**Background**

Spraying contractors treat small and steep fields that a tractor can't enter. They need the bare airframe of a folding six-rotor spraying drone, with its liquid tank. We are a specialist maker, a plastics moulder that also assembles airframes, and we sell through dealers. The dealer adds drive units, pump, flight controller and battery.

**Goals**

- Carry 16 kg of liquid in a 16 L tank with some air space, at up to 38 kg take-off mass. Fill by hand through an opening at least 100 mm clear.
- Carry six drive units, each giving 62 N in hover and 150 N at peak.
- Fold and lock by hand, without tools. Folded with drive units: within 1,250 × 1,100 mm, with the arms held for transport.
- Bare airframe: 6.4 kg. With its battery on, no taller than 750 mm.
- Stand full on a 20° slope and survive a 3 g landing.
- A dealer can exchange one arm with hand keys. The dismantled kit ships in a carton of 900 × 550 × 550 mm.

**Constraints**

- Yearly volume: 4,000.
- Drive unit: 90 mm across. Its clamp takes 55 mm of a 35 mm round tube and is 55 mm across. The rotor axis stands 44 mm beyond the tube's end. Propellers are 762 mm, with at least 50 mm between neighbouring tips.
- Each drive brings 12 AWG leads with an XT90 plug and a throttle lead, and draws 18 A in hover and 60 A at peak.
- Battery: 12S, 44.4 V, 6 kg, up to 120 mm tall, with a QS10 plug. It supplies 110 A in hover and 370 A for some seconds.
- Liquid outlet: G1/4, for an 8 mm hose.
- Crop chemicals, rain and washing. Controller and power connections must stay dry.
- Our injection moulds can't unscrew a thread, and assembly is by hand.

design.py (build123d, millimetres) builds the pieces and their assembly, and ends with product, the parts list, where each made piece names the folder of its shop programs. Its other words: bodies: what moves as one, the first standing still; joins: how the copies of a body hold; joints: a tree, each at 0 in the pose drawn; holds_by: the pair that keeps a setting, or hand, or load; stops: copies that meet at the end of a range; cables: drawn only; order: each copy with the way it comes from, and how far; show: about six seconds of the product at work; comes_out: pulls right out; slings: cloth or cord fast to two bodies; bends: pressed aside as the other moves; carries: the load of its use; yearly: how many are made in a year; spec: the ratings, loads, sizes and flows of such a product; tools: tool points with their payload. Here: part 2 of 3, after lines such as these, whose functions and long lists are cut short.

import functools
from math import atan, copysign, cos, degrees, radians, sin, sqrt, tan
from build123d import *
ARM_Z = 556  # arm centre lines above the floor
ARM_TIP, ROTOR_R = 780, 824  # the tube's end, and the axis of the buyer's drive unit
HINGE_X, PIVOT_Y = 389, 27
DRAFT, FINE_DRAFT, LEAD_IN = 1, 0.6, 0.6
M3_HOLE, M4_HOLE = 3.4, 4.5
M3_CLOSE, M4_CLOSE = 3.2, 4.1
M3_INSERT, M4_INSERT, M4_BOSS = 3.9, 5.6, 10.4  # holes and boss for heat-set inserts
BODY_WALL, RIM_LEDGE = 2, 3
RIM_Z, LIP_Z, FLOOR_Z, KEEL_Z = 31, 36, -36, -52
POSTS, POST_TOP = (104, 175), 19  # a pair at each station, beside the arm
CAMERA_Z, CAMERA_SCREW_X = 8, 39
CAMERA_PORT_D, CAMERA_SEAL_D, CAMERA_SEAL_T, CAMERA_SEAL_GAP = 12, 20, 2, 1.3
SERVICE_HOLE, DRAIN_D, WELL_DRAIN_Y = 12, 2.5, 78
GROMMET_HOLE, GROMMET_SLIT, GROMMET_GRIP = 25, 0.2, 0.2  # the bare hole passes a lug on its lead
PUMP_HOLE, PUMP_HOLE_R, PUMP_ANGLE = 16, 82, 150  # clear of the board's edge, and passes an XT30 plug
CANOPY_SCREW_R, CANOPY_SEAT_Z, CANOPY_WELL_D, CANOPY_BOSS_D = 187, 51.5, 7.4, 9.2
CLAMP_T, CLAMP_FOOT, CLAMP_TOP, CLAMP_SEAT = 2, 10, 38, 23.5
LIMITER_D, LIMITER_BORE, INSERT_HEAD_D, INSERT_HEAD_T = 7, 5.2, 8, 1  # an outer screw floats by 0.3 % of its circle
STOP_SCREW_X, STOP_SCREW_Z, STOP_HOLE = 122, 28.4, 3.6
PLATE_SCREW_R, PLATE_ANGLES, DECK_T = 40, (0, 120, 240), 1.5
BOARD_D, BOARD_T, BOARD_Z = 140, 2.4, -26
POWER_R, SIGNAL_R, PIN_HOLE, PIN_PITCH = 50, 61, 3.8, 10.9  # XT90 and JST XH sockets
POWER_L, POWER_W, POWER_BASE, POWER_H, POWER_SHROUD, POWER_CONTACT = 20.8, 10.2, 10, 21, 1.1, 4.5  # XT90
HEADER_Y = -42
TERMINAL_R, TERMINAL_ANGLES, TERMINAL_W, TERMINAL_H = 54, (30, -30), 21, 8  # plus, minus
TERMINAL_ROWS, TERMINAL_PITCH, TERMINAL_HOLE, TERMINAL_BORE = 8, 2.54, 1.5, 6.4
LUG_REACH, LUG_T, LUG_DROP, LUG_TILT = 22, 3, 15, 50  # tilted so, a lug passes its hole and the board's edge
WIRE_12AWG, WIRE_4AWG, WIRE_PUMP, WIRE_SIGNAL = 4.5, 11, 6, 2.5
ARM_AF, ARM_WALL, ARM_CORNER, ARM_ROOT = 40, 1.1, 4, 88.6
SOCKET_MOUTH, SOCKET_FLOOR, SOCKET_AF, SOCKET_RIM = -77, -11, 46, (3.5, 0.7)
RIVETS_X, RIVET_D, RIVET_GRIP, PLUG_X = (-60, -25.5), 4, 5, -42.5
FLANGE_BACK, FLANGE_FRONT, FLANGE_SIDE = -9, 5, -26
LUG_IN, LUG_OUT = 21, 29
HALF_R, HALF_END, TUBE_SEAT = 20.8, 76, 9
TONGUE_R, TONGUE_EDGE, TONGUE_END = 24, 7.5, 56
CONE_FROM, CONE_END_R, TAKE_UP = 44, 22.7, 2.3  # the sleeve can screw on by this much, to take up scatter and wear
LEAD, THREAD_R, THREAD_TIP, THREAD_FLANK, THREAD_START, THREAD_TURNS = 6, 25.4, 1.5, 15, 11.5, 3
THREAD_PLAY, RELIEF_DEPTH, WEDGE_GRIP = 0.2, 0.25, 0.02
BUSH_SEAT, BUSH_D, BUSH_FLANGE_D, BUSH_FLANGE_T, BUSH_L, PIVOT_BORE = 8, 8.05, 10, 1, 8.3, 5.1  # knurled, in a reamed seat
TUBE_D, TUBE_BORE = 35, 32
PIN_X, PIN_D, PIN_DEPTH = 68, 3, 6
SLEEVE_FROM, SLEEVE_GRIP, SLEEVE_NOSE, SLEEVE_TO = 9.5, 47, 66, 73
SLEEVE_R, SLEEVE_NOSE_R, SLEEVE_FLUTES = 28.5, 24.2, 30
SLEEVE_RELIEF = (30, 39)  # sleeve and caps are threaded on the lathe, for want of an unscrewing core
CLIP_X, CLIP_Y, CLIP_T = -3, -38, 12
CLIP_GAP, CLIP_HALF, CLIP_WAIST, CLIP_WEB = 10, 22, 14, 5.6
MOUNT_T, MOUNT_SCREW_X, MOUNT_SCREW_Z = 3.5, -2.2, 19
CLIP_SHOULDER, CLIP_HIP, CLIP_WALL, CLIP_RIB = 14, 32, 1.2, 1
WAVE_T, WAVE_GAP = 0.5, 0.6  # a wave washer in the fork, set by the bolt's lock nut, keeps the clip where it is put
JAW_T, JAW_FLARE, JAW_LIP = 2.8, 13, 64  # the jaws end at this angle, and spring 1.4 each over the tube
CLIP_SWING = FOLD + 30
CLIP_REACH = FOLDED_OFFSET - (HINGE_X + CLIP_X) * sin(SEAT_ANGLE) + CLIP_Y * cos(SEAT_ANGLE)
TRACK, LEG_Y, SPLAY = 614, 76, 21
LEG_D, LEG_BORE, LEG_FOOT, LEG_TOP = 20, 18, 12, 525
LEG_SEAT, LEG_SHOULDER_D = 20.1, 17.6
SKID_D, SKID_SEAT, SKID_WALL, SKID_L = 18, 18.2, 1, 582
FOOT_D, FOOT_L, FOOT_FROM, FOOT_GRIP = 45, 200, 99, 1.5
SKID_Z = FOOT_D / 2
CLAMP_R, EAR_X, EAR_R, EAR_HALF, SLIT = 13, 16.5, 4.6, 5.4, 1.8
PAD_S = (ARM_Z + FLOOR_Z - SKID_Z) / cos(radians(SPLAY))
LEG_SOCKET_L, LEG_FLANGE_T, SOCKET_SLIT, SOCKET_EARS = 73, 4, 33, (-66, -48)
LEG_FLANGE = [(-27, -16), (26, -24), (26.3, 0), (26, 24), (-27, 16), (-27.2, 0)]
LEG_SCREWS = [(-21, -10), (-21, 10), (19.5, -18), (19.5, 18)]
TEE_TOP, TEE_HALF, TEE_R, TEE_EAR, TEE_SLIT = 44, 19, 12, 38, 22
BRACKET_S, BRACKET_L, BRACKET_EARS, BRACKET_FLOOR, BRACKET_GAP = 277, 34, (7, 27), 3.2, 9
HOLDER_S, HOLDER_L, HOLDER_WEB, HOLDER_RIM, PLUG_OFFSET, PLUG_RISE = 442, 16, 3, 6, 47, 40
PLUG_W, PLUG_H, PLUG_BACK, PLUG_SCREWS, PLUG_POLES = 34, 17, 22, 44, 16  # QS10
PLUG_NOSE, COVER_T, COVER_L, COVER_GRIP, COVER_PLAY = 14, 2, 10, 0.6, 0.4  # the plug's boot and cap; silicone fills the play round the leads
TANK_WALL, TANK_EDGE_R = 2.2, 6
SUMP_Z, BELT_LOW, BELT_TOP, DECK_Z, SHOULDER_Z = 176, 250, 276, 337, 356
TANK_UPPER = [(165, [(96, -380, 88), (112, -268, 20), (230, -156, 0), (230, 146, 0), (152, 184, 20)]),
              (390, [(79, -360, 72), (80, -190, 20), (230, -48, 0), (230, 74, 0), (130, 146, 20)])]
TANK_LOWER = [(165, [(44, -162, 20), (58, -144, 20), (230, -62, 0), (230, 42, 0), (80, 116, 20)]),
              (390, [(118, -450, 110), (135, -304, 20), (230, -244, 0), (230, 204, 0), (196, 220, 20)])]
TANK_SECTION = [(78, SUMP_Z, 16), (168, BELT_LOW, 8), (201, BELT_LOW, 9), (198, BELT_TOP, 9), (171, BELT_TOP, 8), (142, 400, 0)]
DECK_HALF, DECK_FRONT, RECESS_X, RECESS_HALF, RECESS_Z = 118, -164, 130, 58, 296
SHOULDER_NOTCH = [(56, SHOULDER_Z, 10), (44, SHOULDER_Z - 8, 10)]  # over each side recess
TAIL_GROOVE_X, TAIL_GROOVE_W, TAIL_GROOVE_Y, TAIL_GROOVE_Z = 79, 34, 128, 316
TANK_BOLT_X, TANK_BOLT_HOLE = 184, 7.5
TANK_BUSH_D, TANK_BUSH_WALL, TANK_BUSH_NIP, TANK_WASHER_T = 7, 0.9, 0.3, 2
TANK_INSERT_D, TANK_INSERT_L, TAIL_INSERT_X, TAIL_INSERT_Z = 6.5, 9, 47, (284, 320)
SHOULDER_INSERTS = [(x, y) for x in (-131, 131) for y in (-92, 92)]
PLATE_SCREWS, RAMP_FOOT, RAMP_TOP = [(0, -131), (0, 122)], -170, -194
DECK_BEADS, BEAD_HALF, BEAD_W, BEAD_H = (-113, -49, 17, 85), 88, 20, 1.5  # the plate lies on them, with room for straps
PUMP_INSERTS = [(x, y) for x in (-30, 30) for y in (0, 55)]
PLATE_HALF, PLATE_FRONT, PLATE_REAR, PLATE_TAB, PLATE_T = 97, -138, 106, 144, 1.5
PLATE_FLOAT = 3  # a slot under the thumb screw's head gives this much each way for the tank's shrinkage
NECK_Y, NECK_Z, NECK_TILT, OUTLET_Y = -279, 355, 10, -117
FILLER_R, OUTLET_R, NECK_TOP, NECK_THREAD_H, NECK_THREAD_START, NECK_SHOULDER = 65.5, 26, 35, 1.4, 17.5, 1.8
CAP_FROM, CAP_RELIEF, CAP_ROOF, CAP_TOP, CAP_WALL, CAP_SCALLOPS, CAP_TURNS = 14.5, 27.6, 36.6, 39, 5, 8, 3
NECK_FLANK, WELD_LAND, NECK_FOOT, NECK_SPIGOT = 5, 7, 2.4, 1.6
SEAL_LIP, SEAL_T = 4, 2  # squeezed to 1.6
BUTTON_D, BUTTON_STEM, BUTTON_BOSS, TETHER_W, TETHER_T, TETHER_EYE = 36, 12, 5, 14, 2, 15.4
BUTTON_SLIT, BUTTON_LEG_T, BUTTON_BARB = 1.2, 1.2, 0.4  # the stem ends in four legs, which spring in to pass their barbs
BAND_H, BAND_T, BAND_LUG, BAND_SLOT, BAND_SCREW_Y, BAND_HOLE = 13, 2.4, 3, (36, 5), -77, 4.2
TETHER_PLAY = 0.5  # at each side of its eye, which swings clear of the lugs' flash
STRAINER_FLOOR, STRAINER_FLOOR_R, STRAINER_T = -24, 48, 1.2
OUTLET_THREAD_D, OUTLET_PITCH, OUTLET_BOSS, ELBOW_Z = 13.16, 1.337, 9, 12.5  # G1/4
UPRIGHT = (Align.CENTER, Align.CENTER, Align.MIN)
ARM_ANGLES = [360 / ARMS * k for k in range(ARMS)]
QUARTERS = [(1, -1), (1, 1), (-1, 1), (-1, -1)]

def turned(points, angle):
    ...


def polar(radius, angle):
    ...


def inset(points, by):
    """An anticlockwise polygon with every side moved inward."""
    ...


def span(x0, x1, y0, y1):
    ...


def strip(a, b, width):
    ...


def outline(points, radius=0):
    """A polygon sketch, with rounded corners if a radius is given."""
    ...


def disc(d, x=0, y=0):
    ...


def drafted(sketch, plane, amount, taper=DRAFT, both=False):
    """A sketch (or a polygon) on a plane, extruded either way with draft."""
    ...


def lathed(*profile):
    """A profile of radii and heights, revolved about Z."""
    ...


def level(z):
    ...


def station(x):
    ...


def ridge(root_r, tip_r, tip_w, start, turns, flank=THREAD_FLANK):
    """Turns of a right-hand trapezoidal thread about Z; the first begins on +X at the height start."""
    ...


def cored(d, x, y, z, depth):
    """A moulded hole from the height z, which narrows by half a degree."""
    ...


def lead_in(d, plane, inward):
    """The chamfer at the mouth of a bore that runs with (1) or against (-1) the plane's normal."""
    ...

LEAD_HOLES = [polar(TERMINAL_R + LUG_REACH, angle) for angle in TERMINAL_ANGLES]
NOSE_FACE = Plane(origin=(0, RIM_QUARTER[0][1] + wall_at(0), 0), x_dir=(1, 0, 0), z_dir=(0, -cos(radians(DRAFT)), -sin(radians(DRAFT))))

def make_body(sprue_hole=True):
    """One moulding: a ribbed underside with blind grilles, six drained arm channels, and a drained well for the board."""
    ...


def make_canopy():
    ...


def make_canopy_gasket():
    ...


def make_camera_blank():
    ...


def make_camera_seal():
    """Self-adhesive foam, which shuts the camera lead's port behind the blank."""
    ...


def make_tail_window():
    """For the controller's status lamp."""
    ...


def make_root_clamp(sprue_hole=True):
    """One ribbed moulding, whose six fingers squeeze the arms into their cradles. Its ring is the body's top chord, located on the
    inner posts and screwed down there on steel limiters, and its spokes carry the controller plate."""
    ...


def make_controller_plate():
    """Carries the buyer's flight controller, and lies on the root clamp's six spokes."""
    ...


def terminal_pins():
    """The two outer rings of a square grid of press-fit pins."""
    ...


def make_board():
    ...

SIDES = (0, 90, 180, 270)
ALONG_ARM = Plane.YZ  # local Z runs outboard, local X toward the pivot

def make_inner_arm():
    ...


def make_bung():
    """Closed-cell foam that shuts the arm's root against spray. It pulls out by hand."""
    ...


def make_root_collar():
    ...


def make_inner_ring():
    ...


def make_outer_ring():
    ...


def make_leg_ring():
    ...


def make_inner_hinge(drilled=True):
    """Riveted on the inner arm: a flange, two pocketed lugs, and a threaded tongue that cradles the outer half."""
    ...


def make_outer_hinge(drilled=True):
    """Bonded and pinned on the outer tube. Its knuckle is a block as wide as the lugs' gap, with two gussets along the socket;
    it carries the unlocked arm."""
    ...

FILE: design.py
def make_outer_tube():
    """Bought: roll-wrapped carbon tube, open for the drive unit's leads. Its pin hole is drilled through the hinge half once the two
    are bonded."""
    with BuildPart() as tube:
        with BuildSketch(station(TUBE_SEAT)):
            Circle(TUBE_D / 2)
            Circle(TUBE_BORE / 2, mode=Mode.SUBTRACT)
        extrude(amount=ARM_TIP - HINGE_X - TUBE_SEAT)
        with Locations((PIN_X, 0, HALF_R)):
            Hole(PIN_D / 2, PIN_DEPTH)
    return tube.part


def make_bush():
    with BuildPart() as bush:
        with BuildSketch(Plane.XZ):
            Polygon((PIVOT_BORE / 2, BUSH_FLANGE_T), (BUSH_FLANGE_D / 2, BUSH_FLANGE_T), (BUSH_FLANGE_D / 2, 0), (BUSH_D / 2, 0),
                    (BUSH_D / 2, 0.4 - BUSH_L), (BUSH_D / 2 - 0.4, -BUSH_L), (PIVOT_BORE / 2, -BUSH_L), align=None)
        revolve(axis=Axis.Z)
    return bush.part


def make_plug():
    """Shuts a 12 mm hose hole, with a barb behind the wall."""
    with BuildPart() as plug:
        with BuildSketch(Plane.XZ):
            neck = SERVICE_HOLE / 2 + 0.2
            barb = [(neck, -4.3), (neck + 0.4, -4.7), (neck - 0.8, -6.2)]
            Polygon((0, 2.2), (7, 2.2), (8, 1.2), (8, 0), (neck, 0), *barb, (4.4, -6.2), (4.4, 0), (0, 0), align=None)
        revolve(axis=Axis.Z)
    return plug.part


def sleeve_bore():
    """Radius and station along the moulded bore: straight, the wedging cone, then the nose."""
    clear = TONGUE_R + THREAD_PLAY
    slope, depth = (TONGUE_R - CONE_END_R) / (TONGUE_END - CONE_FROM), TAKE_UP + 0.7
    cone = [(clear - WEDGE_GRIP, CONE_FROM - THREAD_PLAY / slope), (CONE_END_R - WEDGE_GRIP - slope * depth, TONGUE_END + depth)]
    nose = [(cone[-1][0] - 0.1, SLEEVE_NOSE - 1), (HALF_R + 0.25, SLEEVE_NOSE), (HALF_R + 0.15, SLEEVE_TO)]
    return [(clear + 0.36, SLEEVE_FROM), *cone, *nose]


def nut_thread(tip_r, root_r, start, turns, flank=THREAD_FLANK):
    """The groove that a ridge of this size runs in."""
    return ridge(root_r, tip_r + THREAD_PLAY, THREAD_TIP + THREAD_PLAY, start, turns, flank)


@functools.cache
def make_sleeve(threaded=True):
    """Screws over both hinge halves and wedges them together. It stands along Z, which runs outboard."""
    band, grip = SLEEVE_FROM + 3.5, SLEEVE_GRIP
    with BuildPart() as sleeve:
        with BuildSketch(Plane.XZ):
            Polygon(*sleeve_bore(), (SLEEVE_NOSE_R - 0.6, SLEEVE_TO), (SLEEVE_NOSE_R, SLEEVE_TO - 0.8),
                    (SLEEVE_NOSE_R + 0.2, SLEEVE_NOSE), (SLEEVE_NOSE_R + 1.2, SLEEVE_NOSE - 3), (SLEEVE_R - 1.35, grip),
                    (SLEEVE_R - 1, band), (SLEEVE_R, band), (SLEEVE_R + 0.05, SLEEVE_FROM), align=None)
        revolve(axis=Axis.Z)
        flute = drafted(span(SLEEVE_R - 2.4, SLEEVE_R - 0.05, -1.75, 1.75), level(band), grip - band - 1, FINE_DRAFT)
        with PolarLocations(0, SLEEVE_FLUTES):
            add(flute)
        add(lead_in(2 * sleeve_bore()[0][0], level(SLEEVE_FROM), 1), mode=Mode.SUBTRACT)
        if threaded:
            with Locations((0, 0, SLEEVE_RELIEF[0])):
                Cylinder(THREAD_R + THREAD_PLAY + RELIEF_DEPTH, SLEEVE_RELIEF[1] - SLEEVE_RELIEF[0], align=UPRIGHT, mode=Mode.SUBTRACT)
            for turn in nut_thread(THREAD_R, TONGUE_R - 0.3, THREAD_START - 1.4 * LEAD, 5):
                add(Rot(0, 0, -0.4 * 360) * turn, mode=Mode.SUBTRACT)
    return sleeve.part


def make_clip_mount():
    """Stands about the clip's bolt; its back lies on the hinge's flange."""
    back, nose = FLANGE_SIDE - CLIP_Y, CLIP_WEB - 0.05
    corner = turned([(CLIP_WEB, CLIP_T / 2)], CLIP_SWING - 180)[0]  # where the clip's web stops when it is swung out
    with BuildPart() as mount:
        with BuildSketch(level(-CLIP_GAP)):
            Circle(nose - 0.2)
            Polygon((-nose + 0.2, 0), (nose - 0.2, 0), (nose - 0.15, corner[1]), (corner[0] + 0.3, corner[1]), (corner[0] + 0.5, back),
                    (-nose - 0.1, back), align=None)
        extrude(amount=2 * CLIP_GAP)
        add(drafted(span(-12, 12, -CLIP_GAP, CLIP_GAP - WAVE_GAP + 0.1), Plane.XZ.offset(MOUNT_T - back), 20, FINE_DRAFT), mode=Mode.INTERSECT)
        with BuildSketch(Plane.XZ.offset(-back)):
            with Locations((1, 0)):
                RectangleRounded(15, 2 * MOUNT_SCREW_Z + 10, 3)
        extrude(amount=MOUNT_T)
        add(drafted(outline(span(-2.9, 4.6, 2.8 - CLIP_GAP, CLIP_GAP - 2.8), 1), Plane.XZ.offset(-back), back - 4), mode=Mode.SUBTRACT)
        add(drafted(outline(span(-2.7, 2.7, 3 - CLIP_GAP, CLIP_GAP - 3), 1), Plane.XZ.offset(-4), 6.4), mode=Mode.SUBTRACT)
        Hole(M4_CLOSE / 2)
        with Locations(*[Pos(MOUNT_SCREW_X - CLIP_X, back, s * MOUNT_SCREW_Z) * Rot(90, 0, 0) for s in (1, -1)]):
            Hole(M3_CLOSE / 2)
    return mount.part


def clip_outline(less):
    """Side view of the clip's upper half (fork, waist and jaw), drawn in by the draft."""
    seat, skin = TUBE_D / 2 + less, TUBE_D / 2 + JAW_T - less
    top, waist, fork, web, back = CLIP_HALF - less, CLIP_WAIST - less, CLIP_GAP + less, CLIP_WEB + less, less - CLIP_T / 2
    lip = lambda r, angle: Vector(CLIP_REACH, 0) + Vector(polar(r, angle))
    root, tip = (CLIP_REACH - sqrt(skin**2 - waist**2), waist), lip(seat, JAW_LIP) + Vector(polar(JAW_FLARE - less, 20))
    shoulder, hip = (CLIP_SHOULDER, top), (CLIP_HIP, waist)
    with BuildSketch() as side:
        with BuildLine():
            Polyline(root, hip, shoulder, (back, top), (back, fork), (web, fork), (web, 0), lip(seat, 180))
            ThreePointArc(lip(seat, 180), lip(seat, 120), lip(seat, JAW_LIP))
            Polyline(lip(seat, JAW_LIP), tip, tip + Vector(polar(skin - seat - 0.2, 110)), lip(skin, JAW_LIP + 2))
            ThreePointArc(lip(skin, JAW_LIP + 2), lip(skin, 95), root)
        make_face()
        for corner, radius in ((shoulder, 12), (hip, 14), (root, 8), (lip(seat, JAW_LIP), 6), (lip(skin, JAW_LIP + 2), 6 - JAW_T)):
            fillet(vertices().sort_by_distance(corner)[0], radius)
    return side.face()


@functools.cache
def make_clip():
    """Stands about its bolt and reaches along X."""
    draw = CLIP_T / 2 * tan(radians(FINE_DRAFT))
    waist, top, fork = CLIP_WAIST - CLIP_WALL, CLIP_HALF - CLIP_WALL, CLIP_GAP + CLIP_WALL
    upper = [(CLIP_REACH - 13, waist), (CLIP_HIP - 0.3, waist), (CLIP_SHOULDER + 2, top - 1.2), (CLIP_SHOULDER - 2.5, top), (3.5, top),
             (3.5, fork), (CLIP_WEB + CLIP_WALL, fork)]
    with BuildSketch() as cells:
        add(outline(upper + [(x, -z) for x, z in upper[::-1]]))
        with Locations((CLIP_REACH, 0)):
            Circle(TUBE_D / 2 + JAW_T, mode=Mode.SUBTRACT)
        with Locations((CLIP_HIP - 5, 0)), GridLocations(10, 0, 3, 1):
            Rectangle(CLIP_RIB, 2 * CLIP_HALF, mode=Mode.SUBTRACT)
        with GridLocations(0, 6.5, 1, 3):
            Rectangle(2 * CLIP_REACH, CLIP_RIB, mode=Mode.SUBTRACT)
    with BuildPart() as clip:
        loft([Plane.XZ.offset(s * CLIP_T / 2) * clip_outline(abs(s) * draw) for s in (-1, 0, 1)], ruled=True)
        mirror(about=Plane.XY)
        with BuildSketch(level(-CLIP_HALF - 1)):
            Rectangle(30, 30, align=(Align.MAX, Align.CENTER))
            Circle(CLIP_T / 2 - 0.1, mode=Mode.SUBTRACT)
        extrude(amount=2 * CLIP_HALF + 2, mode=Mode.SUBTRACT)
        add([drafted(cell, Plane.XZ.offset(s * CLIP_T / 2), -s * (CLIP_T - CLIP_WALL) / 2, FINE_DRAFT)
             for cell in cells.faces() if cell.area > 6 for s in (1, -1)], mode=Mode.SUBTRACT)
        Hole(M4_CLOSE / 2)
    return clip.part


# Landing gear. Its pieces stand in the leg's frame: Z up the leg, X outboard.

LEVEL_IN_LEG = Plane(origin=(0, 0, 0), x_dir=(cos(radians(SPLAY)), 0, -sin(radians(SPLAY))),
                     z_dir=(sin(radians(SPLAY)), 0, cos(radians(SPLAY))))


def ear(z, side=1):
    """A clamp's lug, with room for an M3 screw."""
    with BuildSketch() as lug:
        with Locations((side * (EAR_X - 4), z)):
            SlotCenterToCenter(8, 2 * EAR_R)
    return drafted(lug.sketch, Plane.XZ, EAR_HALF, DRAFT, both=True)


def slit(z, depth, x0=0, x1=30):
    return drafted(span(x0, x1, -SLIT / 2, SLIT / 2), level(z), depth, 0.5)


def ear_holes(places):
    return [drafted(disc(M3_CLOSE, x, z), Plane.XZ, EAR_HALF + 1, 0, both=True) for x, z in places]


def leg_bore(z0, z1, bored):
    """The leg's seat: cut to size, or as it leaves the core pin that is drawn out at z0."""
    bore = drafted(disc(LEG_SEAT), level(z0), z1 - z0, 0) if bored else cored(LEG_D - 0.4, 0, 0, z0, z1 - z0)
    return bore + lead_in(LEG_SEAT, level(z0), 1 if z1 > z0 else -1)


def socket_core(bored):
    """The leg socket's bore, with the shoulder that the leg's end bears on."""
    shoulder = round(LEG_TOP - PAD_S, 1)
    with BuildPart() as core:
        add([leg_bore(-LEG_SOCKET_L, shoulder, bored), cored(LEG_SHOULDER_D, 0, 0, shoulder, 16)])
        if bored:
            add(drafted(disc(LEG_SEAT), level(shoulder), 2, 59))
    return core.part


def make_leg_socket(bored=True):
    """Its origin is where the leg's centre line meets the body."""
    with BuildPart() as socket:
        add(LEVEL_IN_LEG * drafted(span(-40, 40, -LEG_FLANGE_T, 1), Plane.XZ, 26, 0.5, both=True))
        add(LEVEL_IN_LEG * drafted(outline(LEG_FLANGE, 4), level(-6), 8, 0), mode=Mode.INTERSECT)
        add(drafted(disc(2 * CLAMP_R), level(-LEG_SOCKET_L), LEG_SOCKET_L + 8, 0))
        foot = [LEVEL_IN_LEG.from_local_coords((x, 0, -2)) for x in (LEG_FLANGE[0][0] + 1, LEG_FLANGE[1][0] - 1)]
        add(drafted([(foot[0].X, foot[0].Z), (-CLAMP_R + 1, -40), (CLAMP_R - 1, -38), (foot[1].X, foot[1].Z)], Plane.XZ, 1.5, 0, both=True))
        add([drafted([(0, 0), (0, -44), (s * (CLAMP_R - 1), -44), (s * 19.5, -3), (s * 19.5, 0)], Plane.YZ, 1.6, 0,
                     both=True) & drafted(span(-1.6, 1.6, -50, 5), Plane.XZ, 22, FINE_DRAFT, both=True) for s in (1, -1)])
        add([ear(z) for z in SOCKET_EARS])
        split(bisect_by=LEVEL_IN_LEG, keep=Keep.BOTTOM)
        add(socket_core(bored), mode=Mode.SUBTRACT)
        add(slit(-LEG_SOCKET_L, SOCKET_SLIT), mode=Mode.SUBTRACT)
        if bored:
            add(ear_holes([(EAR_X, z) for z in SOCKET_EARS]), mode=Mode.SUBTRACT)
            add([LEVEL_IN_LEG * drafted(disc(M4_HOLE, x, y), level(-5), 6, 0) for x, y in LEG_SCREWS], mode=Mode.SUBTRACT)
    return socket.part


def skid_cores():
    return [drafted(disc(SKID_D - 0.3), station(s * TEE_HALF), -s * TEE_HALF, 0.5) + lead_in(SKID_D, station(s * TEE_HALF), -s)
            for s in (1, -1)]


def make_tee(bored=True):
    """Its origin lies on the skid's centre line; the skid runs along X."""
    with BuildPart() as tee:
        with BuildSketch(Plane.XZ):
            Polygon((0, 0), (TEE_R - 0.6, 0), (TEE_R - 0.4, LEG_FOOT - 1), (CLAMP_R, LEG_FOOT + 2), (CLAMP_R, TEE_TOP), (0, TEE_TOP),
                    align=None)
        revolve(axis=Axis.Z)
        with BuildSketch(Plane.YZ):
            Circle(TEE_R)
        extrude(amount=TEE_HALF, both=True)
        add([ear(TEE_EAR, side) for side in (1, -1)])
        add(drafted(disc(7), Plane.XZ, TEE_R + 0.5, 3, both=True))
        add(leg_bore(TEE_TOP, LEG_FOOT, bored), mode=Mode.SUBTRACT)
        add(drafted(disc(SKID_D - 1), level(LEG_FOOT), -LEG_FOOT, DRAFT), mode=Mode.SUBTRACT)
        if bored:
            add(drafted(disc(LEG_SEAT), level(LEG_FOOT), -2, 59), mode=Mode.SUBTRACT)  # the leg stands on the drill's cone
            add(drafted(disc(SKID_SEAT), station(-TEE_HALF), 2 * TEE_HALF, 0), mode=Mode.SUBTRACT)
        add(skid_cores(), mode=Mode.SUBTRACT)
        add(slit(TEE_TOP, -TEE_SLIT, -30), mode=Mode.SUBTRACT)
        add(ear_holes([(side * EAR_X, TEE_EAR) for side in (1, -1)]), mode=Mode.SUBTRACT)
        with Locations(Rot(90, 0, 0)):
            Hole(M3_CLOSE / 2)
    return tee.part


BRACKET_SEAT = (BELT_TOP - SKID_Z) / cos(radians(SPLAY)) - BRACKET_S  # where the tank's ledge crosses the leg's centre line
BRACKET_BOLT = TANK_BOLT_X - TRACK / 2 + (BELT_TOP - SKID_Z) * tan(radians(SPLAY))
BRACKET_LEVEL = Plane(origin=(0, 0, BRACKET_SEAT), x_dir=LEVEL_IN_LEG.x_dir, z_dir=LEVEL_IN_LEG.z_dir)


def make_tank_bracket(bored=True):
    """The tank hangs under its floor; the nut stands between its cheeks."""
    tip = BRACKET_BOLT - 7
    with BuildPart() as bracket:
        add(BRACKET_LEVEL * drafted([(tip, -1), (-9, -1), (-9, 34), (tip + 3, 34), (tip, 30)], Plane.XZ, 7.4, DRAFT, both=True))
        split(bisect_by=BRACKET_LEVEL)
        with BuildPart(mode=Mode.SUBTRACT):
            add(drafted(span(-45, 0, -BRACKET_GAP / 2, BRACKET_GAP / 2), level(BRACKET_L + 8), -BRACKET_L - 8, 0.5))
            split(bisect_by=BRACKET_LEVEL.offset(BRACKET_FLOOR))
        Cylinder(CLAMP_R, BRACKET_L, align=UPRIGHT)
        split(bisect_by=Plane.XY)
        split(bisect_by=level(BRACKET_L), keep=Keep.BOTTOM)
        add([ear(z) for z in BRACKET_EARS])
        add([leg_bore(BRACKET_L, -1, bored), lead_in(LEG_D - 0.4, Plane.XY, 1)], mode=Mode.SUBTRACT)
        add(slit(BRACKET_L, -BRACKET_L - 1), mode=Mode.SUBTRACT)
        add(ear_holes([(EAR_X, z) for z in BRACKET_EARS]), mode=Mode.SUBTRACT)
        if bored:
            add(BRACKET_LEVEL * drafted(disc(TANK_BUSH_D + 0.2, BRACKET_BOLT, 0), level(-1), BRACKET_FLOOR + 2, 0), mode=Mode.SUBTRACT)
    return bracket.part


def make_plug_holder(bored=True):
    """A rimmed panel ahead of the rear right leg, with a keyed window for the battery plug."""
    far, low, top = -PLUG_OFFSET - 30, PLUG_RISE - 13.5, PLUG_RISE + 13.5
    panel = [(-6, HOLDER_L - 0.5), (-15, HOLDER_L - 0.5), (-17, top), (far, top), (far, low), (-38, low), (-22, 0.5), (-6, 0.5)]
    with BuildPart() as holder:
        add(drafted(panel, Plane.XZ, HOLDER_RIM, DRAFT, both=True))
        add([drafted(inset(panel, 2), Plane.XZ.offset(s * HOLDER_RIM), s * (HOLDER_WEB / 2 - HOLDER_RIM)) for s in (1, -1)],
            mode=Mode.SUBTRACT)
        Cylinder(CLAMP_R, HOLDER_L, align=UPRIGHT)
        add(ear(HOLDER_L / 2))
        add([leg_bore(HOLDER_L, 0, bored), lead_in(LEG_D - 0.4, Plane.XY, 1)], mode=Mode.SUBTRACT)
        add(slit(HOLDER_L, -HOLDER_L), mode=Mode.SUBTRACT)
        add(ear_holes([(EAR_X, HOLDER_L / 2)]), mode=Mode.SUBTRACT)
        with BuildSketch(Plane.XZ):
            with Locations((-PLUG_OFFSET, PLUG_RISE)):
                add(keyed(PLUG_W + 0.4, PLUG_H + 0.4), rotation=180)
                with GridLocations(PLUG_SCREWS, 0, 2, 1):
                    Circle(M3_CLOSE / 2)
        extrude(amount=HOLDER_WEB, both=True, mode=Mode.SUBTRACT)
    return holder.part


def make_plug_cap():
    """A silicone cup that grips the battery plug's mouth; it stands on its open end."""
    with BuildPart() as cap:
        add(drafted(keyed(PLUG_W + 2 * COVER_T, PLUG_H + 2 * COVER_T), Plane.XY, COVER_L + COVER_T, 0))
        add(drafted(keyed(PLUG_W - COVER_GRIP, PLUG_H - COVER_GRIP), Plane.XY, COVER_L, 0), mode=Mode.SUBTRACT)
    return cap.part


def make_plug_boot():
    """The same cup for the plug's back, punched for the two leads."""
    with BuildPart() as boot:
        add(make_plug_cap())
        with GridLocations(PLUG_POLES, 0, 2, 1):
            Hole((WIRE_4AWG + COVER_PLAY) / 2)
    return boot.part


def make_leg():
    """Bought: roll-wrapped carbon tube."""
    with BuildPart() as leg:
        with BuildSketch(level(LEG_FOOT)):
            Circle(LEG_D / 2)
            Circle(LEG_BORE / 2, mode=Mode.SUBTRACT)
        extrude(amount=LEG_TOP - LEG_FOOT)
    return leg.part


def make_skid():
    with BuildPart() as skid:
        with BuildSketch(Plane.XZ):
            Circle(SKID_D / 2)
            Circle(SKID_D / 2 - SKID_WALL, mode=Mode.SUBTRACT)
        extrude(amount=SKID_L / 2, both=True)
        with Locations(*[Pos(0, y) * Rot(0, 90, 0) for y in (-LEG_Y, LEG_Y)]):
            Hole(M3_CLOSE / 2)
    return skid.part


def make_foot():
    with BuildPart() as foot:
        Cylinder(FOOT_D / 2, FOOT_L, align=UPRIGHT)
        fillet(foot.edges().filter_by(GeomType.CIRCLE), 5)
        Cylinder((SKID_D - FOOT_GRIP) / 2, SKID_L / 2 - FOOT_FROM, align=UPRIGHT, mode=Mode.SUBTRACT)
    return foot.part


# Tank. The tank and the battery plate stand in the product's frame, the rest about their own necks.

FILLER = Pos(0, NECK_Y, NECK_Z) * Rot(NECK_TILT, 0, 0)
OUTLET = Pos(0, OUTLET_Y, SUMP_Z) * Rot(180, 0, 0)
TANK_BOLTS = [(sx * TANK_BOLT_X, sy * LEG_Y) for sx, sy in QUARTERS]
RAMP_RISE = NECK_Z + (RAMP_TOP - NECK_Y) * tan(radians(NECK_TILT)) - SHOULDER_Z  # from the shoulders to the filler's pad
RAMP = Pos(0, (RAMP_FOOT + RAMP_TOP) / 2, SHOULDER_Z + RAMP_RISE / 2) * Rot(degrees(atan(RAMP_RISE / (RAMP_TOP - RAMP_FOOT))), 0, 0)
TAIL_FOOT, TAIL_HEAD = (Vector(0, corners[-1][1], z) for z, corners in TANK_UPPER)
TAIL_SLOPE = (TAIL_FOOT.Y - TAIL_HEAD.Y) / (TAIL_HEAD.Z - TAIL_FOOT.Z)
TANK_INSERTS = [*[Pos(x, y, DECK_Z + BEAD_H) for x, y in PLATE_SCREWS], *[Pos(x, y, SHOULDER_Z) for x, y in SHOULDER_INSERTS], RAMP,
                *[Pos(x, y, SUMP_Z) * Rot(180, 0, 0) for x, y in PUMP_INSERTS],
                *[Pos(s * TAIL_INSERT_X, TAIL_FOOT.Y - (z - TAIL_FOOT.Z) * TAIL_SLOPE, z) * Rot(degrees(atan(TAIL_SLOPE)) - 90, 0, 0)
                  for z in TAIL_INSERT_Z for s in (1, -1)]]


def rounded(corners, plane, mirrored=True):
    """A sketch through corners (x, y, radius), with its mirror image."""
    corners = [*corners, *[(-x, y, r) for x, y, r in corners[::-1] if mirrored]]
    face = outline([corner[:2] for corner in corners])
    for x, y, r in corners:
        face = face.fillet_2d(r, [face.vertices().sort_by_distance((x, y, 0))[0]]) if r else face
    return plane * face


def creases(solid):
    """The edges at which two faces meet at an angle."""
    sides = {}
    for face in solid.faces():
        for edge in face.edges():
            sides.setdefault(edge, []).append(face)
    shared = [(edge, *faces) for edge, faces in sides.items() if len(faces) == 2 and edge.length > 0.001]
    return [edge for edge, a, b in shared if a.normal_at(edge @ 0.5).get_angle(b.normal_at(edge @ 0.5)) > 2]


def dish(sketch, top, bottom, taper, radius):
    tool = drafted(sketch, level(top), bottom - top, taper)
    return tool.fillet(radius, tool.edges().group_by(Axis.Z)[0])


def tank_halves():
    """The walls that face up and those that face down."""
    return [Solid.make_loft([rounded(corners, level(z)).outer_wire() for z, corners in rings], ruled=True)
            for rings in (TANK_UPPER, TANK_LOWER)]


@functools.cache
def tank_form():
    nose = NECK_Z + (-420 - NECK_Y) * tan(radians(NECK_TILT))
    side = [(-420, 100, 0), (250, 100, 0), (250, SHOULDER_Z, 0), *SHOULDER_NOTCH, *[(-y, z, r) for y, z, r in SHOULDER_NOTCH[::-1]],
            (RAMP_FOOT, SHOULDER_Z, 16), (RAMP_TOP, SHOULDER_Z + RAMP_RISE, 16), (-420, nose, 0)]
    upper, lower = tank_halves()
    with BuildPart() as form:
        add(upper)
        add(lower, mode=Mode.INTERSECT)
        extrude(rounded(TANK_SECTION, Plane.XZ.offset(-280)), amount=780, dir=(0, -1, 0), mode=Mode.INTERSECT)
        extrude(rounded(side, station(-250), False), amount=500, dir=(1, 0, 0), mode=Mode.INTERSECT)
        fillet(creases(form.part), TANK_EDGE_R)
        add(dish(outline(span(-DECK_HALF, DECK_HALF, DECK_FRONT, 260), 34), 380, DECK_Z, 17, 8), mode=Mode.SUBTRACT)
        fillet(creases(form.part), TANK_EDGE_R)
        add([dish(outline(span(s * RECESS_X, s * 280, -RECESS_HALF, RECESS_HALF), 24), SHOULDER_Z + 4, RECESS_Z, 12, 7) for s in (1, -1)],
            mode=Mode.SUBTRACT)
        grooves = [outline(strip((s * TAIL_GROOVE_X, TAIL_GROOVE_Y), (s * TAIL_GROOVE_X, 260), TAIL_GROOVE_W), 14) for s in (1, -1)]
        add([dish(groove, DECK_Z + 1, TAIL_GROOVE_Z, 12, 7) for groove in grooves], mode=Mode.SUBTRACT)
        fillet(creases(form.part), TANK_EDGE_R)
        beads = [outline(strip((-BEAD_HALF, y), (BEAD_HALF, y), BEAD_W), 9) for y in DECK_BEADS]
        add([drafted(bead, level(DECK_Z), BEAD_H, 65) for bead in beads])
        fillet(creases(form.part), TANK_EDGE_R)
    return form.part.solid()


def tank_pins(wall=0):
    """The mould's pins for bolt holes and insert pockets, or these with the wall that forms round them."""
    bolts = [drafted(disc(TANK_BOLT_HOLE + 2 * wall, x, y), level(BELT_LOW - 1), BELT_TOP - BELT_LOW + 2, 0) for x, y in TANK_BOLTS]
    pocket = drafted(disc(TANK_INSERT_D + 2 * wall), level(0.5), -0.5 - TANK_INSERT_L - wall, 0)
    pocket = pocket.fillet(wall, pocket.edges().group_by(Axis.Z)[0]) if wall else pocket
    return bolts + [place * pocket for place in TANK_INSERTS]

def neck_opening(r):
    return 2 * (r + NECK_SHOULDER - WELD_LAND)


@functools.cache
def make_tank():
    """One closed moulding, with a wall round every bolt hole and blind pocket. Its two necks are welded on."""
    with BuildPart() as room:
        add(tank_form().offset_3d([], -TANK_WALL))
        add(tank_pins(TANK_WALL), mode=Mode.SUBTRACT)
    with BuildPart() as tank:
        add(tank_form())
        add(tank_pins(), mode=Mode.SUBTRACT)
        add([neck * drafted(disc(neck_opening(r)), level(-6), 8, 0) for neck, r in ((FILLER, FILLER_R), (OUTLET, OUTLET_R))],
            mode=Mode.SUBTRACT)
        add(room.part, mode=Mode.SUBTRACT)
    return tank.part


def make_tank_bush():
    """Takes the tank bolt's preload between washer and nut, once these have nipped the tank's belt and the bracket."""
    with BuildPart() as bush:
        with BuildSketch():
            Circle(TANK_BUSH_D / 2)
            Circle(TANK_BUSH_D / 2 - TANK_BUSH_WALL, mode=Mode.SUBTRACT)
        extrude(amount=BELT_TOP - BELT_LOW + BRACKET_FLOOR - TANK_BUSH_NIP)
    return bush.part


def neck(r):
    """A threaded neck, centred by a spigot in the tank's opening; its broad foot is hot-plate welded to the skin."""
    spigot, outside = neck_opening(r) / 2 - 0.15, r + NECK_SHOULDER
    with BuildPart() as part:
        with BuildSketch(Plane.XZ):
            Polygon((spigot - NECK_SPIGOT + 0.1, -2), (spigot, -2), (spigot, 0), (outside, 0), (outside, CAP_FROM - 0.5), (r, CAP_FROM - 0.2),
                    (r, NECK_TOP), (r - 2, NECK_TOP), (r - 2.4, NECK_FOOT), (spigot - NECK_SPIGOT, NECK_FOOT), align=None)
        revolve(axis=Axis.Z)
        add(ridge(r - 0.5, r + NECK_THREAD_H, THREAD_TIP, NECK_THREAD_START, 2, NECK_FLANK))
    return part.part


def make_filler_neck():
    r = FILLER_R + NECK_SHOULDER
    bead = lathed((r - 0.5, BAND_H + 0.1), (r + 0.6, BAND_H + 0.15), (r + 0.6, BAND_H + 0.3), (r - 0.5, CAP_FROM - 0.6))
    with BuildPart() as part:
        add(neck(FILLER_R))
        add(bead & drafted(span(-0.8 * r, 0.8 * r, -2 * r, 2 * r), Plane.XY, NECK_TOP, 0))  # holds the band, front and rear
    return part.part


def make_outlet_neck():
    return neck(OUTLET_R)


def cap_blank(r):
    """A scalloped cap for a neck of this radius."""
    bore, outside, height = r + THREAD_PLAY + 0.1, r + THREAD_PLAY + CAP_WALL, CAP_TOP - CAP_FROM
    with BuildPart() as cap:
        add(drafted(disc(2 * outside), level(CAP_FROM), height, FINE_DRAFT))
        fillet(cap.edges().sort_by(Axis.Z)[-1], 1.5)
        scallop = drafted(disc(r * 0.8, outside + r * 0.4 - 1.5, 0), level(CAP_TOP), 2.5 - height, FINE_DRAFT)
        add([Rot(0, 0, 360 / CAP_SCALLOPS * (k + 0.5)) * scallop for k in range(CAP_SCALLOPS)], mode=Mode.SUBTRACT)
        add(drafted(disc(2 * bore + 0.2), level(CAP_FROM), CAP_ROOF - CAP_FROM, 0.5), mode=Mode.SUBTRACT)
        add(drafted(disc(2 * (bore + NECK_THREAD_H + 0.2)), level(CAP_FROM), 2, 45), mode=Mode.SUBTRACT)
    return cap.part


def cap_thread(r):
    """What the lathe takes out of a cap: the relief and the thread's groove."""
    relief = drafted(disc(2 * (r + NECK_THREAD_H + THREAD_PLAY + RELIEF_DEPTH)), level(CAP_RELIEF), CAP_ROOF - CAP_RELIEF,
                     0) - drafted(disc(2 * r - 6), level(CAP_RELIEF), 20, 0)
    return [relief, *[Rot(0, 0, -0.1 * 360) * turn
                      for turn in nut_thread(r + NECK_THREAD_H, r - 0.3, NECK_THREAD_START - 1.1 * LEAD, 3, NECK_FLANK)]]


@functools.cache
def make_filler_cap(threaded=True):
    with BuildPart() as cap:
        add(cap_blank(FILLER_R))
        with BuildSketch(level(CAP_TOP)):
            Circle(FILLER_R - 8)
            Circle(BUTTON_D / 2 + 4, mode=Mode.SUBTRACT)
            with PolarLocations(FILLER_R / 2, 3, start_angle=-90):
                Rectangle(FILLER_R, 20, mode=Mode.SUBTRACT)
            fillet(vertices(), 4)
        extrude(amount=-0.9, mode=Mode.SUBTRACT)
        add(drafted(disc(BUTTON_STEM + 4), level(CAP_ROOF), -BUTTON_BOSS))
        Hole(BUTTON_STEM / 2 - 0.08)
        for cut in cap_thread(FILLER_R) if threaded else []:
            add(cut, mode=Mode.SUBTRACT)
    return cap.part


@functools.cache
def make_outlet_cap(threaded=True):
    """Tapped G1/4 for the hose fitting."""
    with BuildPart() as cap:
        add(cap_blank(OUTLET_R))
        add(drafted(disc(18), level(CAP_TOP), OUTLET_BOSS))
        add(drafted(disc(OUTLET_THREAD_D), level(CAP_FROM), 40, 0) if threaded else cored(11.2, 0, 0, CAP_TOP + OUTLET_BOSS, -12),
            mode=Mode.SUBTRACT)
        for cut in cap_thread(OUTLET_R) if threaded else []:
            add(cut, mode=Mode.SUBTRACT)
    return cap.part


def seal(r):
    """A flat seal of 30 Shore A, which stays in its cap's relief."""
    with BuildPart() as ring:
        with BuildSketch(level(CAP_ROOF - SEAL_T)):
            Circle(r + NECK_THREAD_H)
            Circle(r - SEAL_LIP, mode=Mode.SUBTRACT)
        extrude(amount=SEAL_T)
    return ring.part


def make_filler_seal():
    return seal(FILLER_R)


def make_outlet_seal():
    return seal(OUTLET_R)


BUTTON_UNDER = CAP_TOP + TETHER_T + 0.2
VALVE_SEAT = BUTTON_UNDER + 0.6


def button_slits():
    reach = BUTTON_STEM / 2 + 1
    return [drafted(strip(polar(-reach, angle), polar(reach, angle), BUTTON_SLIT), level(CAP_ROOF), -BUTTON_BOSS - 3, -DRAFT)
            for angle in SIDES[:2]]


def make_button():
    """The breather in the cap's centre; the tether turns under its head. Above its legs the stem seals in the roof and holds the valve."""
    under, barb, legs = BUTTON_UNDER, CAP_ROOF - BUTTON_BOSS - 0.05, BUTTON_STEM / 2 - BUTTON_LEG_T
    with BuildPart() as button:
        with BuildSketch(Plane.XZ):
            Polygon((1, under + 2.6), (BUTTON_D / 2 - 1, under + 2.6), (BUTTON_D / 2, under + 1.8), (BUTTON_D / 2, under), (7.5, under),
                    (7.5, CAP_TOP), (BUTTON_STEM / 2, CAP_TOP),
                    (BUTTON_STEM / 2 - 0.07, barb), (BUTTON_STEM / 2 + BUTTON_BARB, barb), (BUTTON_STEM / 2 + BUTTON_BARB, barb - 0.4),
                    (BUTTON_STEM / 2 - 0.4, barb - 2), (legs, barb - 2), (legs - 0.1, CAP_ROOF - 0.2), (3.8, CAP_ROOF + 0.7),
                    (3.75, VALVE_SEAT), (1, VALVE_SEAT), align=None)
        revolve(axis=Axis.Z)
        add(button_slits(), mode=Mode.SUBTRACT)
    return button.part


def make_tether():
    """Its loop is long enough for the cap to rise clear of the neck."""
    mid = CAP_TOP + TETHER_T / 2
    with BuildPart() as tether:
        with BuildSketch(Plane.YZ):
            with BuildLine():
                Line((-10, mid), (-60, mid))
                Spline((-60, mid), (-92, 27), (BAND_SCREW_Y - 2.3, BAND_H / 2 + 2.3), tangents=((-1, 0), (0.7, -0.7)))
            trace(line_width=TETHER_T)
            with Locations((BAND_SCREW_Y, BAND_H / 2)):
                Circle(4.6)
                Circle(BAND_HOLE / 2, mode=Mode.SUBTRACT)
        extrude(amount=TETHER_W / 2, both=True)
        with BuildSketch(level(CAP_TOP)):
            Circle(BUTTON_D / 2 - 2)
        extrude(amount=TETHER_T)
        with Locations((0, 0, CAP_TOP + TETHER_T)):
            Hole(TETHER_EYE / 2, TETHER_T)
    return tether.part


def band_bore():
    return cored(2 * (FILLER_R + NECK_SHOULDER) + 0.4, 0, 0, 0, BAND_H)


def make_band():
    """Snaps over the bead on the filler neck; the tether hinges between its lugs."""
    r = FILLER_R + NECK_SHOULDER
    with BuildPart() as band:
        add(drafted(disc(2 * (r + BAND_T)), level(BAND_H / 2), BAND_H / 2, FINE_DRAFT, both=True))
        add([drafted(span(s * (TETHER_W / 2 + TETHER_PLAY), s * (TETHER_W / 2 + BAND_LUG), BAND_SCREW_Y - 6, 1 - r), level(BAND_H / 2),
                     BAND_H / 2, FINE_DRAFT, both=True) for s in (1, -1)])
        add(band_bore(), mode=Mode.SUBTRACT)
        with BuildSketch(Plane.YZ):
            with Locations((0, BAND_H / 2)):
                SlotOverall(*BAND_SLOT)
            with Locations((BAND_SCREW_Y, BAND_H / 2)):
                Circle(BAND_HOLE / 2)
        extrude(amount=80, both=True, mode=Mode.SUBTRACT)
    return band.part


def make_strainer():
    """Hangs on the filler neck's foot."""
    r, floor_r, floor_top = neck_opening(FILLER_R) / 2 - NECK_SPIGOT - 0.5, STRAINER_FLOOR_R, STRAINER_FLOOR + STRAINER_T
    with BuildPart() as strainer:
        with BuildSketch(Plane.XZ):
            Polygon((0, STRAINER_FLOOR), (floor_r, STRAINER_FLOOR), (r, NECK_FOOT), (r + 2.8, NECK_FOOT), (r + 2.8, NECK_FOOT + 1.4),
                    (r - 0.6, NECK_FOOT + 1.4), (floor_r - 0.7, floor_top), (0, floor_top), align=None)
        revolve(axis=Axis.Z)
        with BuildSketch(level(STRAINER_FLOOR)):
            with PolarLocations(35, 48):
                Rectangle(18, 1.2)
            with PolarLocations(16, 20):
                Rectangle(14, 1.2)
        extrude(amount=STRAINER_T, mode=Mode.SUBTRACT)
    return strainer.part


def make_battery_plate():
    middle = (PLATE_FRONT + PLATE_REAR) / 2
    with BuildPart() as plate:
        with BuildSketch():
            add(rounded([(PLATE_HALF - 14, PLATE_FRONT, 6), (PLATE_HALF, PLATE_FRONT + 14, 6), (PLATE_HALF, PLATE_REAR, 4),
                         (34, PLATE_REAR, 10), (20, PLATE_TAB, 10)], Plane.XY))
            for side in (1, -1):
                with Locations((side * 38, middle)):
                    with GridLocations(0, 17, 1, 10):
                        SlotOverall(58, 5.5, rotation=side * 32, mode=Mode.SUBTRACT)
                with Locations((side * 82, middle)):
                    with GridLocations(12, 66, 2, 3):  # for 25 mm straps
                        SlotOverall(32, 3, rotation=90, mode=Mode.SUBTRACT)
            with Locations((0, middle)):
                with GridLocations(0, 62, 1, 3):
                    SlotOverall(32, 4, rotation=90, mode=Mode.SUBTRACT)
            with Locations((0, PLATE_TAB - 8.5)):
                SlotOverall(26, 7, mode=Mode.SUBTRACT)
            with Locations(PLATE_SCREWS[0]):
                Circle(M4_HOLE / 2, mode=Mode.SUBTRACT)
            with Locations(PLATE_SCREWS[1]):
                SlotCenterToCenter(2 * PLATE_FLOAT, M4_HOLE, rotation=90, mode=Mode.SUBTRACT)
        extrude(amount=PLATE_T)
    return plate.part


# Bought parts

def socket_screw(d, length, button=False):
    """ISO 4762, or ISO 7380 with a button head."""
    if button:
        head_d, head_h, key = {3: (5.7, 1.65, 2), 4: (7.6, 2.2, 2.5)}[d]
        top = [(head_d / 2, 0.15 * head_h), (0.42 * head_d, 0.55 * head_h), (0.24 * head_d, head_h)]
    else:
        head_d, head_h, key = {3: (5.5, 3, 2.5), 4: (7, 4, 3), 5: (8.5, 5, 4), 6: (10, 6, 5)}[d]
        top = [(head_d / 2, 0.9 * head_h), (0.45 * head_d, head_h)]
    with BuildPart() as screw:
        with BuildSketch(Plane.XZ):
            Polygon((0, -length), (0.38 * d, -length), (d / 2, 0.12 * d - length), (d / 2, 0), (head_d / 2, 0), *top, (0, head_h),
                    align=None)
        revolve(axis=Axis.Z)
        with BuildSketch(level(head_h)):
            RegularPolygon(key / 2, 6, major_radius=False)
        extrude(amount=-0.55 * head_h, mode=Mode.SUBTRACT)
    return screw.part


def nut(d):
    """ISO 10511, with a nylon ring."""
    across, hexagon, height = {3: (5.5, 2.4, 4), 4: (7, 3.2, 5), 5: (8, 4.7, 6.2)}[d]
    with BuildPart() as part:
        with BuildSketch():
            RegularPolygon(across / 2, 6, major_radius=False)
        extrude(amount=hexagon)
        Cylinder(0.46 * across, height, align=UPRIGHT)
        Hole(d / 2)
    return part.part


def insert(d, outside, length):
    return lathed((d / 2, 0), (d / 2, -length), (outside / 2, -length), (outside / 2, 0))


def make_root_insert():
    """Its head lies on the post, and on an inner one takes the limiter; drawn without the knurl that melts in."""
    r, head = M4_INSERT / 2, INSERT_HEAD_D / 2
    return lathed((2, INSERT_HEAD_T), (2, -8), (r, -8), (r, 0), (head, 0), (head, INSERT_HEAD_T))


def make_root_screw():
    """A cap screw with a large captive washer."""
    with BuildPart() as screw:
        Cylinder(6, 1, align=UPRIGHT)
        add(Pos(0, 0, 1) * socket_screw(4, 14))
    return screw.part


def make_thumb_screw():
    """DIN 464 M4."""
    with BuildPart() as screw:
        add(lathed((0, -8), (1.5, -8), (2, -7.5), (2, 0), (4, 0), (4, 6), (7.5, 6), (8, 6.5), (8, 9), (7.5, 9.5), (0, 9.5)))
        with BuildSketch(level(6)):
            with PolarLocations(8, 30):
                Circle(0.4)
        extrude(amount=3.5, mode=Mode.SUBTRACT)
    return screw.part


def make_slot_nut():
    with BuildPart() as part:
        Box(13, 8, 4, align=UPRIGHT)
        Hole(2.5)
    return part.part


def make_rivet():
    return lathed((0, 0.6), (1.1, 0.6), (1.1, 2.2), (2.2, 1.7), (3.5, 0), (2, 0), (2, -RIVET_GRIP), (3.5, -RIVET_GRIP),
                  (2.2, -RIVET_GRIP - 1.7), (0, -RIVET_GRIP - 2.4))


def make_tapping_screw():
    return lathed((0, 2.4), (1.8, 2.4), (2.75, 1.4), (2.75, 0), (1.45, 0), (1.45, -10.7), (0.3, -13), (0, -13))


def make_tank_insert():
    """Closed at its end; drawn without the knurl that melts into its pocket."""
    r = TANK_INSERT_D / 2
    return lathed((2, 0), (r, 0), (r, -TANK_INSERT_L), (0, -TANK_INSERT_L), (0, 1.2 - TANK_INSERT_L), (2, 1.2 - TANK_INSERT_L))


def split_grommet(hole, bore, blind=False):
    """Opens at its slit to go round a lead, and is squeezed shut by its hole."""
    r, top = (hole + GROMMET_GRIP) / 2, BODY_WALL + 1.5
    with BuildPart() as grommet:
        add(lathed((bore / 2, -1.5), (r + 1.8, -1.5), (r + 1.8, 0), (r, 0), (r, BODY_WALL), (r + 0.8, BODY_WALL), (r - 0.6, top),
                   (bore / 2, top)))
        add(drafted(strip((0, 0), (hole, 0), GROMMET_SLIT), level(-2), top + 3, 0), mode=Mode.SUBTRACT)
        if blind:
            Cylinder(bore / 2 + 0.5, 0.6, align=UPRIGHT)
    return grommet.part


def make_duckbill():
    return lathed((1.5, 0), (1.5, -5), (0.2, -12), (1, -12), (4, -6), (4, 0))


def make_fitting():
    """Push-in elbow, G1/4 to an 8 mm hose."""
    with BuildPart() as elbow:
        with Locations((0, 0, -8)):
            Cylinder(OUTLET_THREAD_D / 2, 8, align=UPRIGHT)
        with BuildSketch():
            RegularPolygon(8.5, 6, major_radius=False)
        extrude(amount=4)
        Cylinder(6.5, 19, align=UPRIGHT)
        with BuildSketch(Plane.XZ):
            with Locations((0, ELBOW_Z)):
                Circle(7.2)
        extrude(amount=24)
        with BuildSketch(Plane.XZ):
            with Locations((0, ELBOW_Z)):
                Circle(4)
        extrude(amount=24, mode=Mode.SUBTRACT)
        with Locations((0, 0, -8)):
            Cylinder(3.5, 23, align=UPRIGHT, mode=Mode.SUBTRACT)
    return elbow.part


def keyed(length, width):
    """A connector's outline, with two corners cut so that it fits one way only."""
    cut = width / 3
    return outline([(-length / 2, -width / 2), (length / 2 - cut, -width / 2), (length / 2, cut - width / 2), (length / 2, width / 2 - cut),
                    (length / 2 - cut, width / 2), (-length / 2, width / 2)])


def make_power_socket():
    """XT90; its cut corners are minus."""
    with BuildPart() as socket:
        extrude(keyed(POWER_L, POWER_W), amount=POWER_BASE)
        extrude(keyed(POWER_L - 2 * POWER_SHROUD, POWER_W - 2 * POWER_SHROUD), amount=POWER_H)
        with Locations((0, 0, -3.5)), GridLocations(PIN_PITCH, 0, 2, 1):
            Cylinder(PIN_HOLE / 2 - 0.1, 3.5, align=UPRIGHT)
        with Locations((0, 0, POWER_H)), GridLocations(PIN_PITCH, 0, 2, 1):
            Hole(POWER_CONTACT / 2, POWER_H - POWER_BASE)
    return socket.part


def make_signal_socket(poles=3):
    with BuildPart() as socket:
        Box(2.5 * poles + 2.4, 5.8, 7, align=UPRIGHT)
        with Locations((0, 0, 2)):
            Box(2.5 * poles + 0.8, 4.2, 5, align=UPRIGHT, mode=Mode.SUBTRACT)
    return socket.part


def make_signal_plug(poles):
    with BuildPart() as plug:
        Box(2.5 * poles + 0.84, 4.24, 7.8, align=UPRIGHT)
    return plug.part


def make_battery_plug():
    """QS10 panel plug, keyed by two cut corners, which are minus; its mouth points to -Z."""
    with BuildPart() as plug:
        with BuildSketch():
            RectangleRounded(PLUG_SCREWS + 8, PLUG_H + 3, 3)
            with GridLocations(PLUG_SCREWS, 0, 2, 1):
                Circle(M3_CLOSE / 2, mode=Mode.SUBTRACT)
        extrude(amount=3)
        add(drafted(keyed(PLUG_W, PLUG_H), level(-PLUG_NOSE), PLUG_NOSE + PLUG_BACK, 0))
        with BuildSketch(level(-PLUG_NOSE)):
            add(keyed(PLUG_W - 3, PLUG_H - 3))
            with GridLocations(PLUG_POLES, 0, 2, 1):
                Circle(5, mode=Mode.SUBTRACT)
        extrude(amount=13, mode=Mode.SUBTRACT)
    return plug.part


def make_terminal():
    """A tinned brass block on press-fit pins, tapped M6."""
    with BuildPart() as terminal:
        Box(TERMINAL_W, TERMINAL_W, TERMINAL_H, align=UPRIGHT)
        Hole(3)
        with BuildSketch():
            with Locations(*terminal_pins()):
                Circle(TERMINAL_HOLE / 2 + 0.02)
        extrude(amount=-BOARD_T - 1)
    return terminal.part


def make_lug():
    """A right-angled tube lug for 25 mm2, whose barrel hangs past the board's edge."""
    with BuildPart() as lug:
        with BuildSketch():
            with Locations((LUG_REACH / 2, 0)):
                SlotCenterToCenter(LUG_REACH, 13)
            Circle(TERMINAL_BORE / 2, mode=Mode.SUBTRACT)
        extrude(amount=LUG_T)
        with BuildSketch():
            with Locations((LUG_REACH, 0)):
                Circle(4.8)
                Circle(3.4, mode=Mode.SUBTRACT)
        extrude(amount=-LUG_DROP)
    return lug.part


def washer(bore, outside, thickness):
    return lathed((bore / 2, 0), (outside / 2, 0), (outside / 2, thickness), (bore / 2, thickness))


def make_pin():
    return lathed((0, 0), (1.2, 0), (1.5, 0.3), (1.5, 4.7), (1.2, 5), (0, 5))


# Where the copies stand

FLIP, TO_FRONT, TO_REAR = Rot(180, 0, 0), Rot(90, 0, 0), Rot(-90, 0, 0)
OUTBOARD = Location(ALONG_ARM)
BODY = Pos(0, 0, ARM_Z)
NOSE = BODY * Location(NOSE_FACE) * Pos(0, CAMERA_Z, 0)
TAIL = BODY * Rot(0, 0, 180) * Location(NOSE_FACE)
ROOTS = [BODY * Rot(0, 0, angle) for angle in ARM_ANGLES]
PIVOTS = [root * Pos(HINGE_X, 0, 0) for root in ROOTS]
CLIPS = [pivot * Pos(CLIP_X, CLIP_Y, 0) for pivot in PIVOTS]
BOARD_TOP = BOARD_Z + BOARD_T
POWER_SOCKETS = [root * Pos(POWER_R, 0, BOARD_TOP) * Rot(0, 0, 90) for root in ROOTS]
SIGNAL_SOCKETS = [root * Pos(SIGNAL_R, 0, BOARD_TOP) * Rot(0, 0, 90) for root in ROOTS]
HEADER = BODY * Pos(0, HEADER_Y, BOARD_TOP)
HARNESS_END = BODY * Pos(0, HEADER_Y + 22, CLAMP_TOP + DECK_T + 2.12) * TO_REAR
TERMINALS = [BODY * Rot(0, 0, angle) * Pos(TERMINAL_R, 0, BOARD_TOP) for angle in TERMINAL_ANGLES]
PLATE_SEATS = [BODY * Rot(0, 0, angle) * Pos(PLATE_SCREW_R, 0, CLAMP_TOP) for angle in PLATE_ANGLES]
CLAMP_INSERTS = [*[root * Pos(x, 0, z) for x, z in ((CANOPY_SCREW_R, CLAMP_TOP), (STOP_SCREW_X, STOP_SCREW_Z)) for root in ROOTS],
                 *PLATE_SEATS]
BUNGS = [root * Pos(ARM_ROOT, 0, 0) * OUTBOARD for root in ROOTS]
LEGS = [Pos(sx * TRACK / 2, sy * LEG_Y, SKID_Z) * Rot(0, 0, 90 - 90 * sx) * Rot(0, -SPLAY, 0) for sx, sy in QUARTERS]
TEES = [leg * Rot(0, 0, 90) for leg in LEGS]
HOLDER = LEGS[1] * Pos(0, 0, HOLDER_S) * Rot(0, 0, 90)
EARS = [*[leg * Pos(EAR_X, 0, PAD_S + z) for leg in LEGS for z in SOCKET_EARS],
        *[tee * Pos(s * EAR_X, 0, TEE_EAR) for tee in TEES for s in (1, -1)],
        *[leg * Pos(EAR_X, 0, BRACKET_S + z) for leg in LEGS for z in BRACKET_EARS], HOLDER * Pos(EAR_X, 0, HOLDER_L / 2)]
BATTERY_PLUG = HOLDER * Pos(-PLUG_OFFSET, -HOLDER_WEB / 2 - 3, PLUG_RISE) * TO_REAR * Rot(0, 0, 180)
BAND_SCREW = FILLER * Pos(0, BAND_SCREW_Y, BAND_H / 2) * Rot(0, 90, 0)
PLUG_SEAT, RIVET_SEAT, BUSH_TOP = SOCKET_AF / 2, ARM_AF / 2 - ARM_WALL + RIVET_GRIP, LUG_OUT + BUSH_FLANGE_T
RIVETS = [Pos(x, 0, 0) * Rot(angle, 0, 0) * Pos(0, 0, RIVET_SEAT) for x in RIVETS_X for angle in SIDES]
MOUNT_SCREWS = [Pos(MOUNT_SCREW_X, FLANGE_SIDE - MOUNT_T, s * MOUNT_SCREW_Z) * TO_FRONT for s in (1, -1)]

if __name__ == "__main__":
    body, canopy, canopy_gasket, camera_blank = make_body(), make_canopy(), make_canopy_gasket(), make_camera_blank()
    tail_window, root_clamp, controller_plate = make_tail_window(), make_root_clamp(), make_controller_plate()
    board, plug, camera_seal = make_board(), make_plug(), make_camera_seal()
    grommet, pump_grommet = split_grommet(GROMMET_HOLE, WIRE_4AWG), split_grommet(PUMP_HOLE, WIRE_PUMP, blind=True)
    terminal, lug, bung = make_terminal(), make_lug(), make_bung()
    power_socket, signal_socket = make_power_socket(), make_signal_socket()
    header, harness_plug = make_signal_socket(8), make_signal_plug(8)
    inner_arm, root_collar, inner_hinge, outer_hinge = make_inner_arm(), make_root_collar(), make_inner_hinge(), make_outer_hinge()
    outer_tube, bush, sleeve, clip_mount, clip = make_outer_tube(), make_bush(), make_sleeve(), make_clip_mount(), make_clip()
    inner_ring, outer_ring, leg_ring = make_inner_ring(), make_outer_ring(), make_leg_ring()
    leg, leg_socket, tee, skid, foot = make_leg(), make_leg_socket(), make_tee(), make_skid(), make_foot()
    tank_bracket, plug_holder, battery_plug = make_tank_bracket(), make_plug_holder(), make_battery_plug()
    plug_boot, plug_cap = make_plug_boot(), make_plug_cap()
    tank, tank_bush, tank_insert, battery_plate = make_tank(), make_tank_bush(), make_tank_insert(), make_battery_plate()
    filler_neck, filler_cap, filler_seal, strainer = make_filler_neck(), make_filler_cap(), make_filler_seal(), make_strainer()
    button, duckbill, tether, band = make_button(), make_duckbill(), make_tether(), make_band()
    outlet_neck, outlet_cap, outlet_seal, fitting = make_outlet_neck(), make_outlet_cap(), make_outlet_seal(), make_fitting()
    m3x8, m3x10, m3x20, m4x8 = (socket_screw(*size, button=True) for size in ((3, 8), (3, 10), (3, 20), (4, 8)))
    cap_m3x12, cap_m3x16, cap_m3x30, cap_m4x12 = (socket_screw(*size) for size in ((3, 12), (3, 16), (3, 30), (4, 12)))
    cap_m4x25, cap_m4x50, cap_m5x40, cap_m5x70 = (socket_screw(*size) for size in ((4, 25), (4, 50), (5, 40), (5, 70)))
    cap_m6x10, root_screw, thumb_screw, slot_nut = socket_screw(6, 10), make_root_screw(), make_thumb_screw(), make_slot_nut()
    m3_nut, m4_nut, m5_nut, m3_insert = nut(3), nut(4), nut(5), insert(3, 4, 6)
    m4_insert = insert(4, M4_INSERT, 8)  # drawn without its 6.3 mm knurl, which melts into the boss
    root_insert, limiter = make_root_insert(), washer(LIMITER_BORE, LIMITER_D, CLAMP_SEAT - POST_TOP - INSERT_HEAD_T)
    tank_washer, wave_washer = washer(5.3, 15, TANK_WASHER_T), washer(4.3, 9, WAVE_T)
    pin, rivet, tapping_screw = make_pin(), make_rivet(), make_tapping_screw()

    assembly = Compound(children=[
        BODY * body,  # Body-1
        BODY * canopy,  # Canopy-1
        BODY * Pos(0, 0, RIM_Z) * canopy_gasket,  # Canopy gasket-1
        *[root * Pos(CANOPY_SCREW_R, 0, CANOPY_SEAT_Z) * m3x20 for root in ROOTS],  # Canopy screw
        NOSE * camera_blank,  # Camera blank-1
        NOSE * Pos(0, 0, CAMERA_SEAL_GAP - CAMERA_SEAL_T) * camera_seal,  # Camera seal-1
        *[NOSE * Pos(s * CAMERA_SCREW_X, 0, 2.5) * m3x10 for s in (1, -1)],  # Camera screw
        *[NOSE * Pos(s * CAMERA_SCREW_X, 0, -BODY_WALL) * FLIP * m3_nut for s in (1, -1)],  # Camera nut
        TAIL * tail_window,  # Tail window-1
        BODY * Pos(0, 0, FLOOR_Z) * FLIP * plug,  # Floor plug-1
        *[BODY * Pos(x, y, FLOOR_Z) * grommet for x, y in LEAD_HOLES],  # Grommet
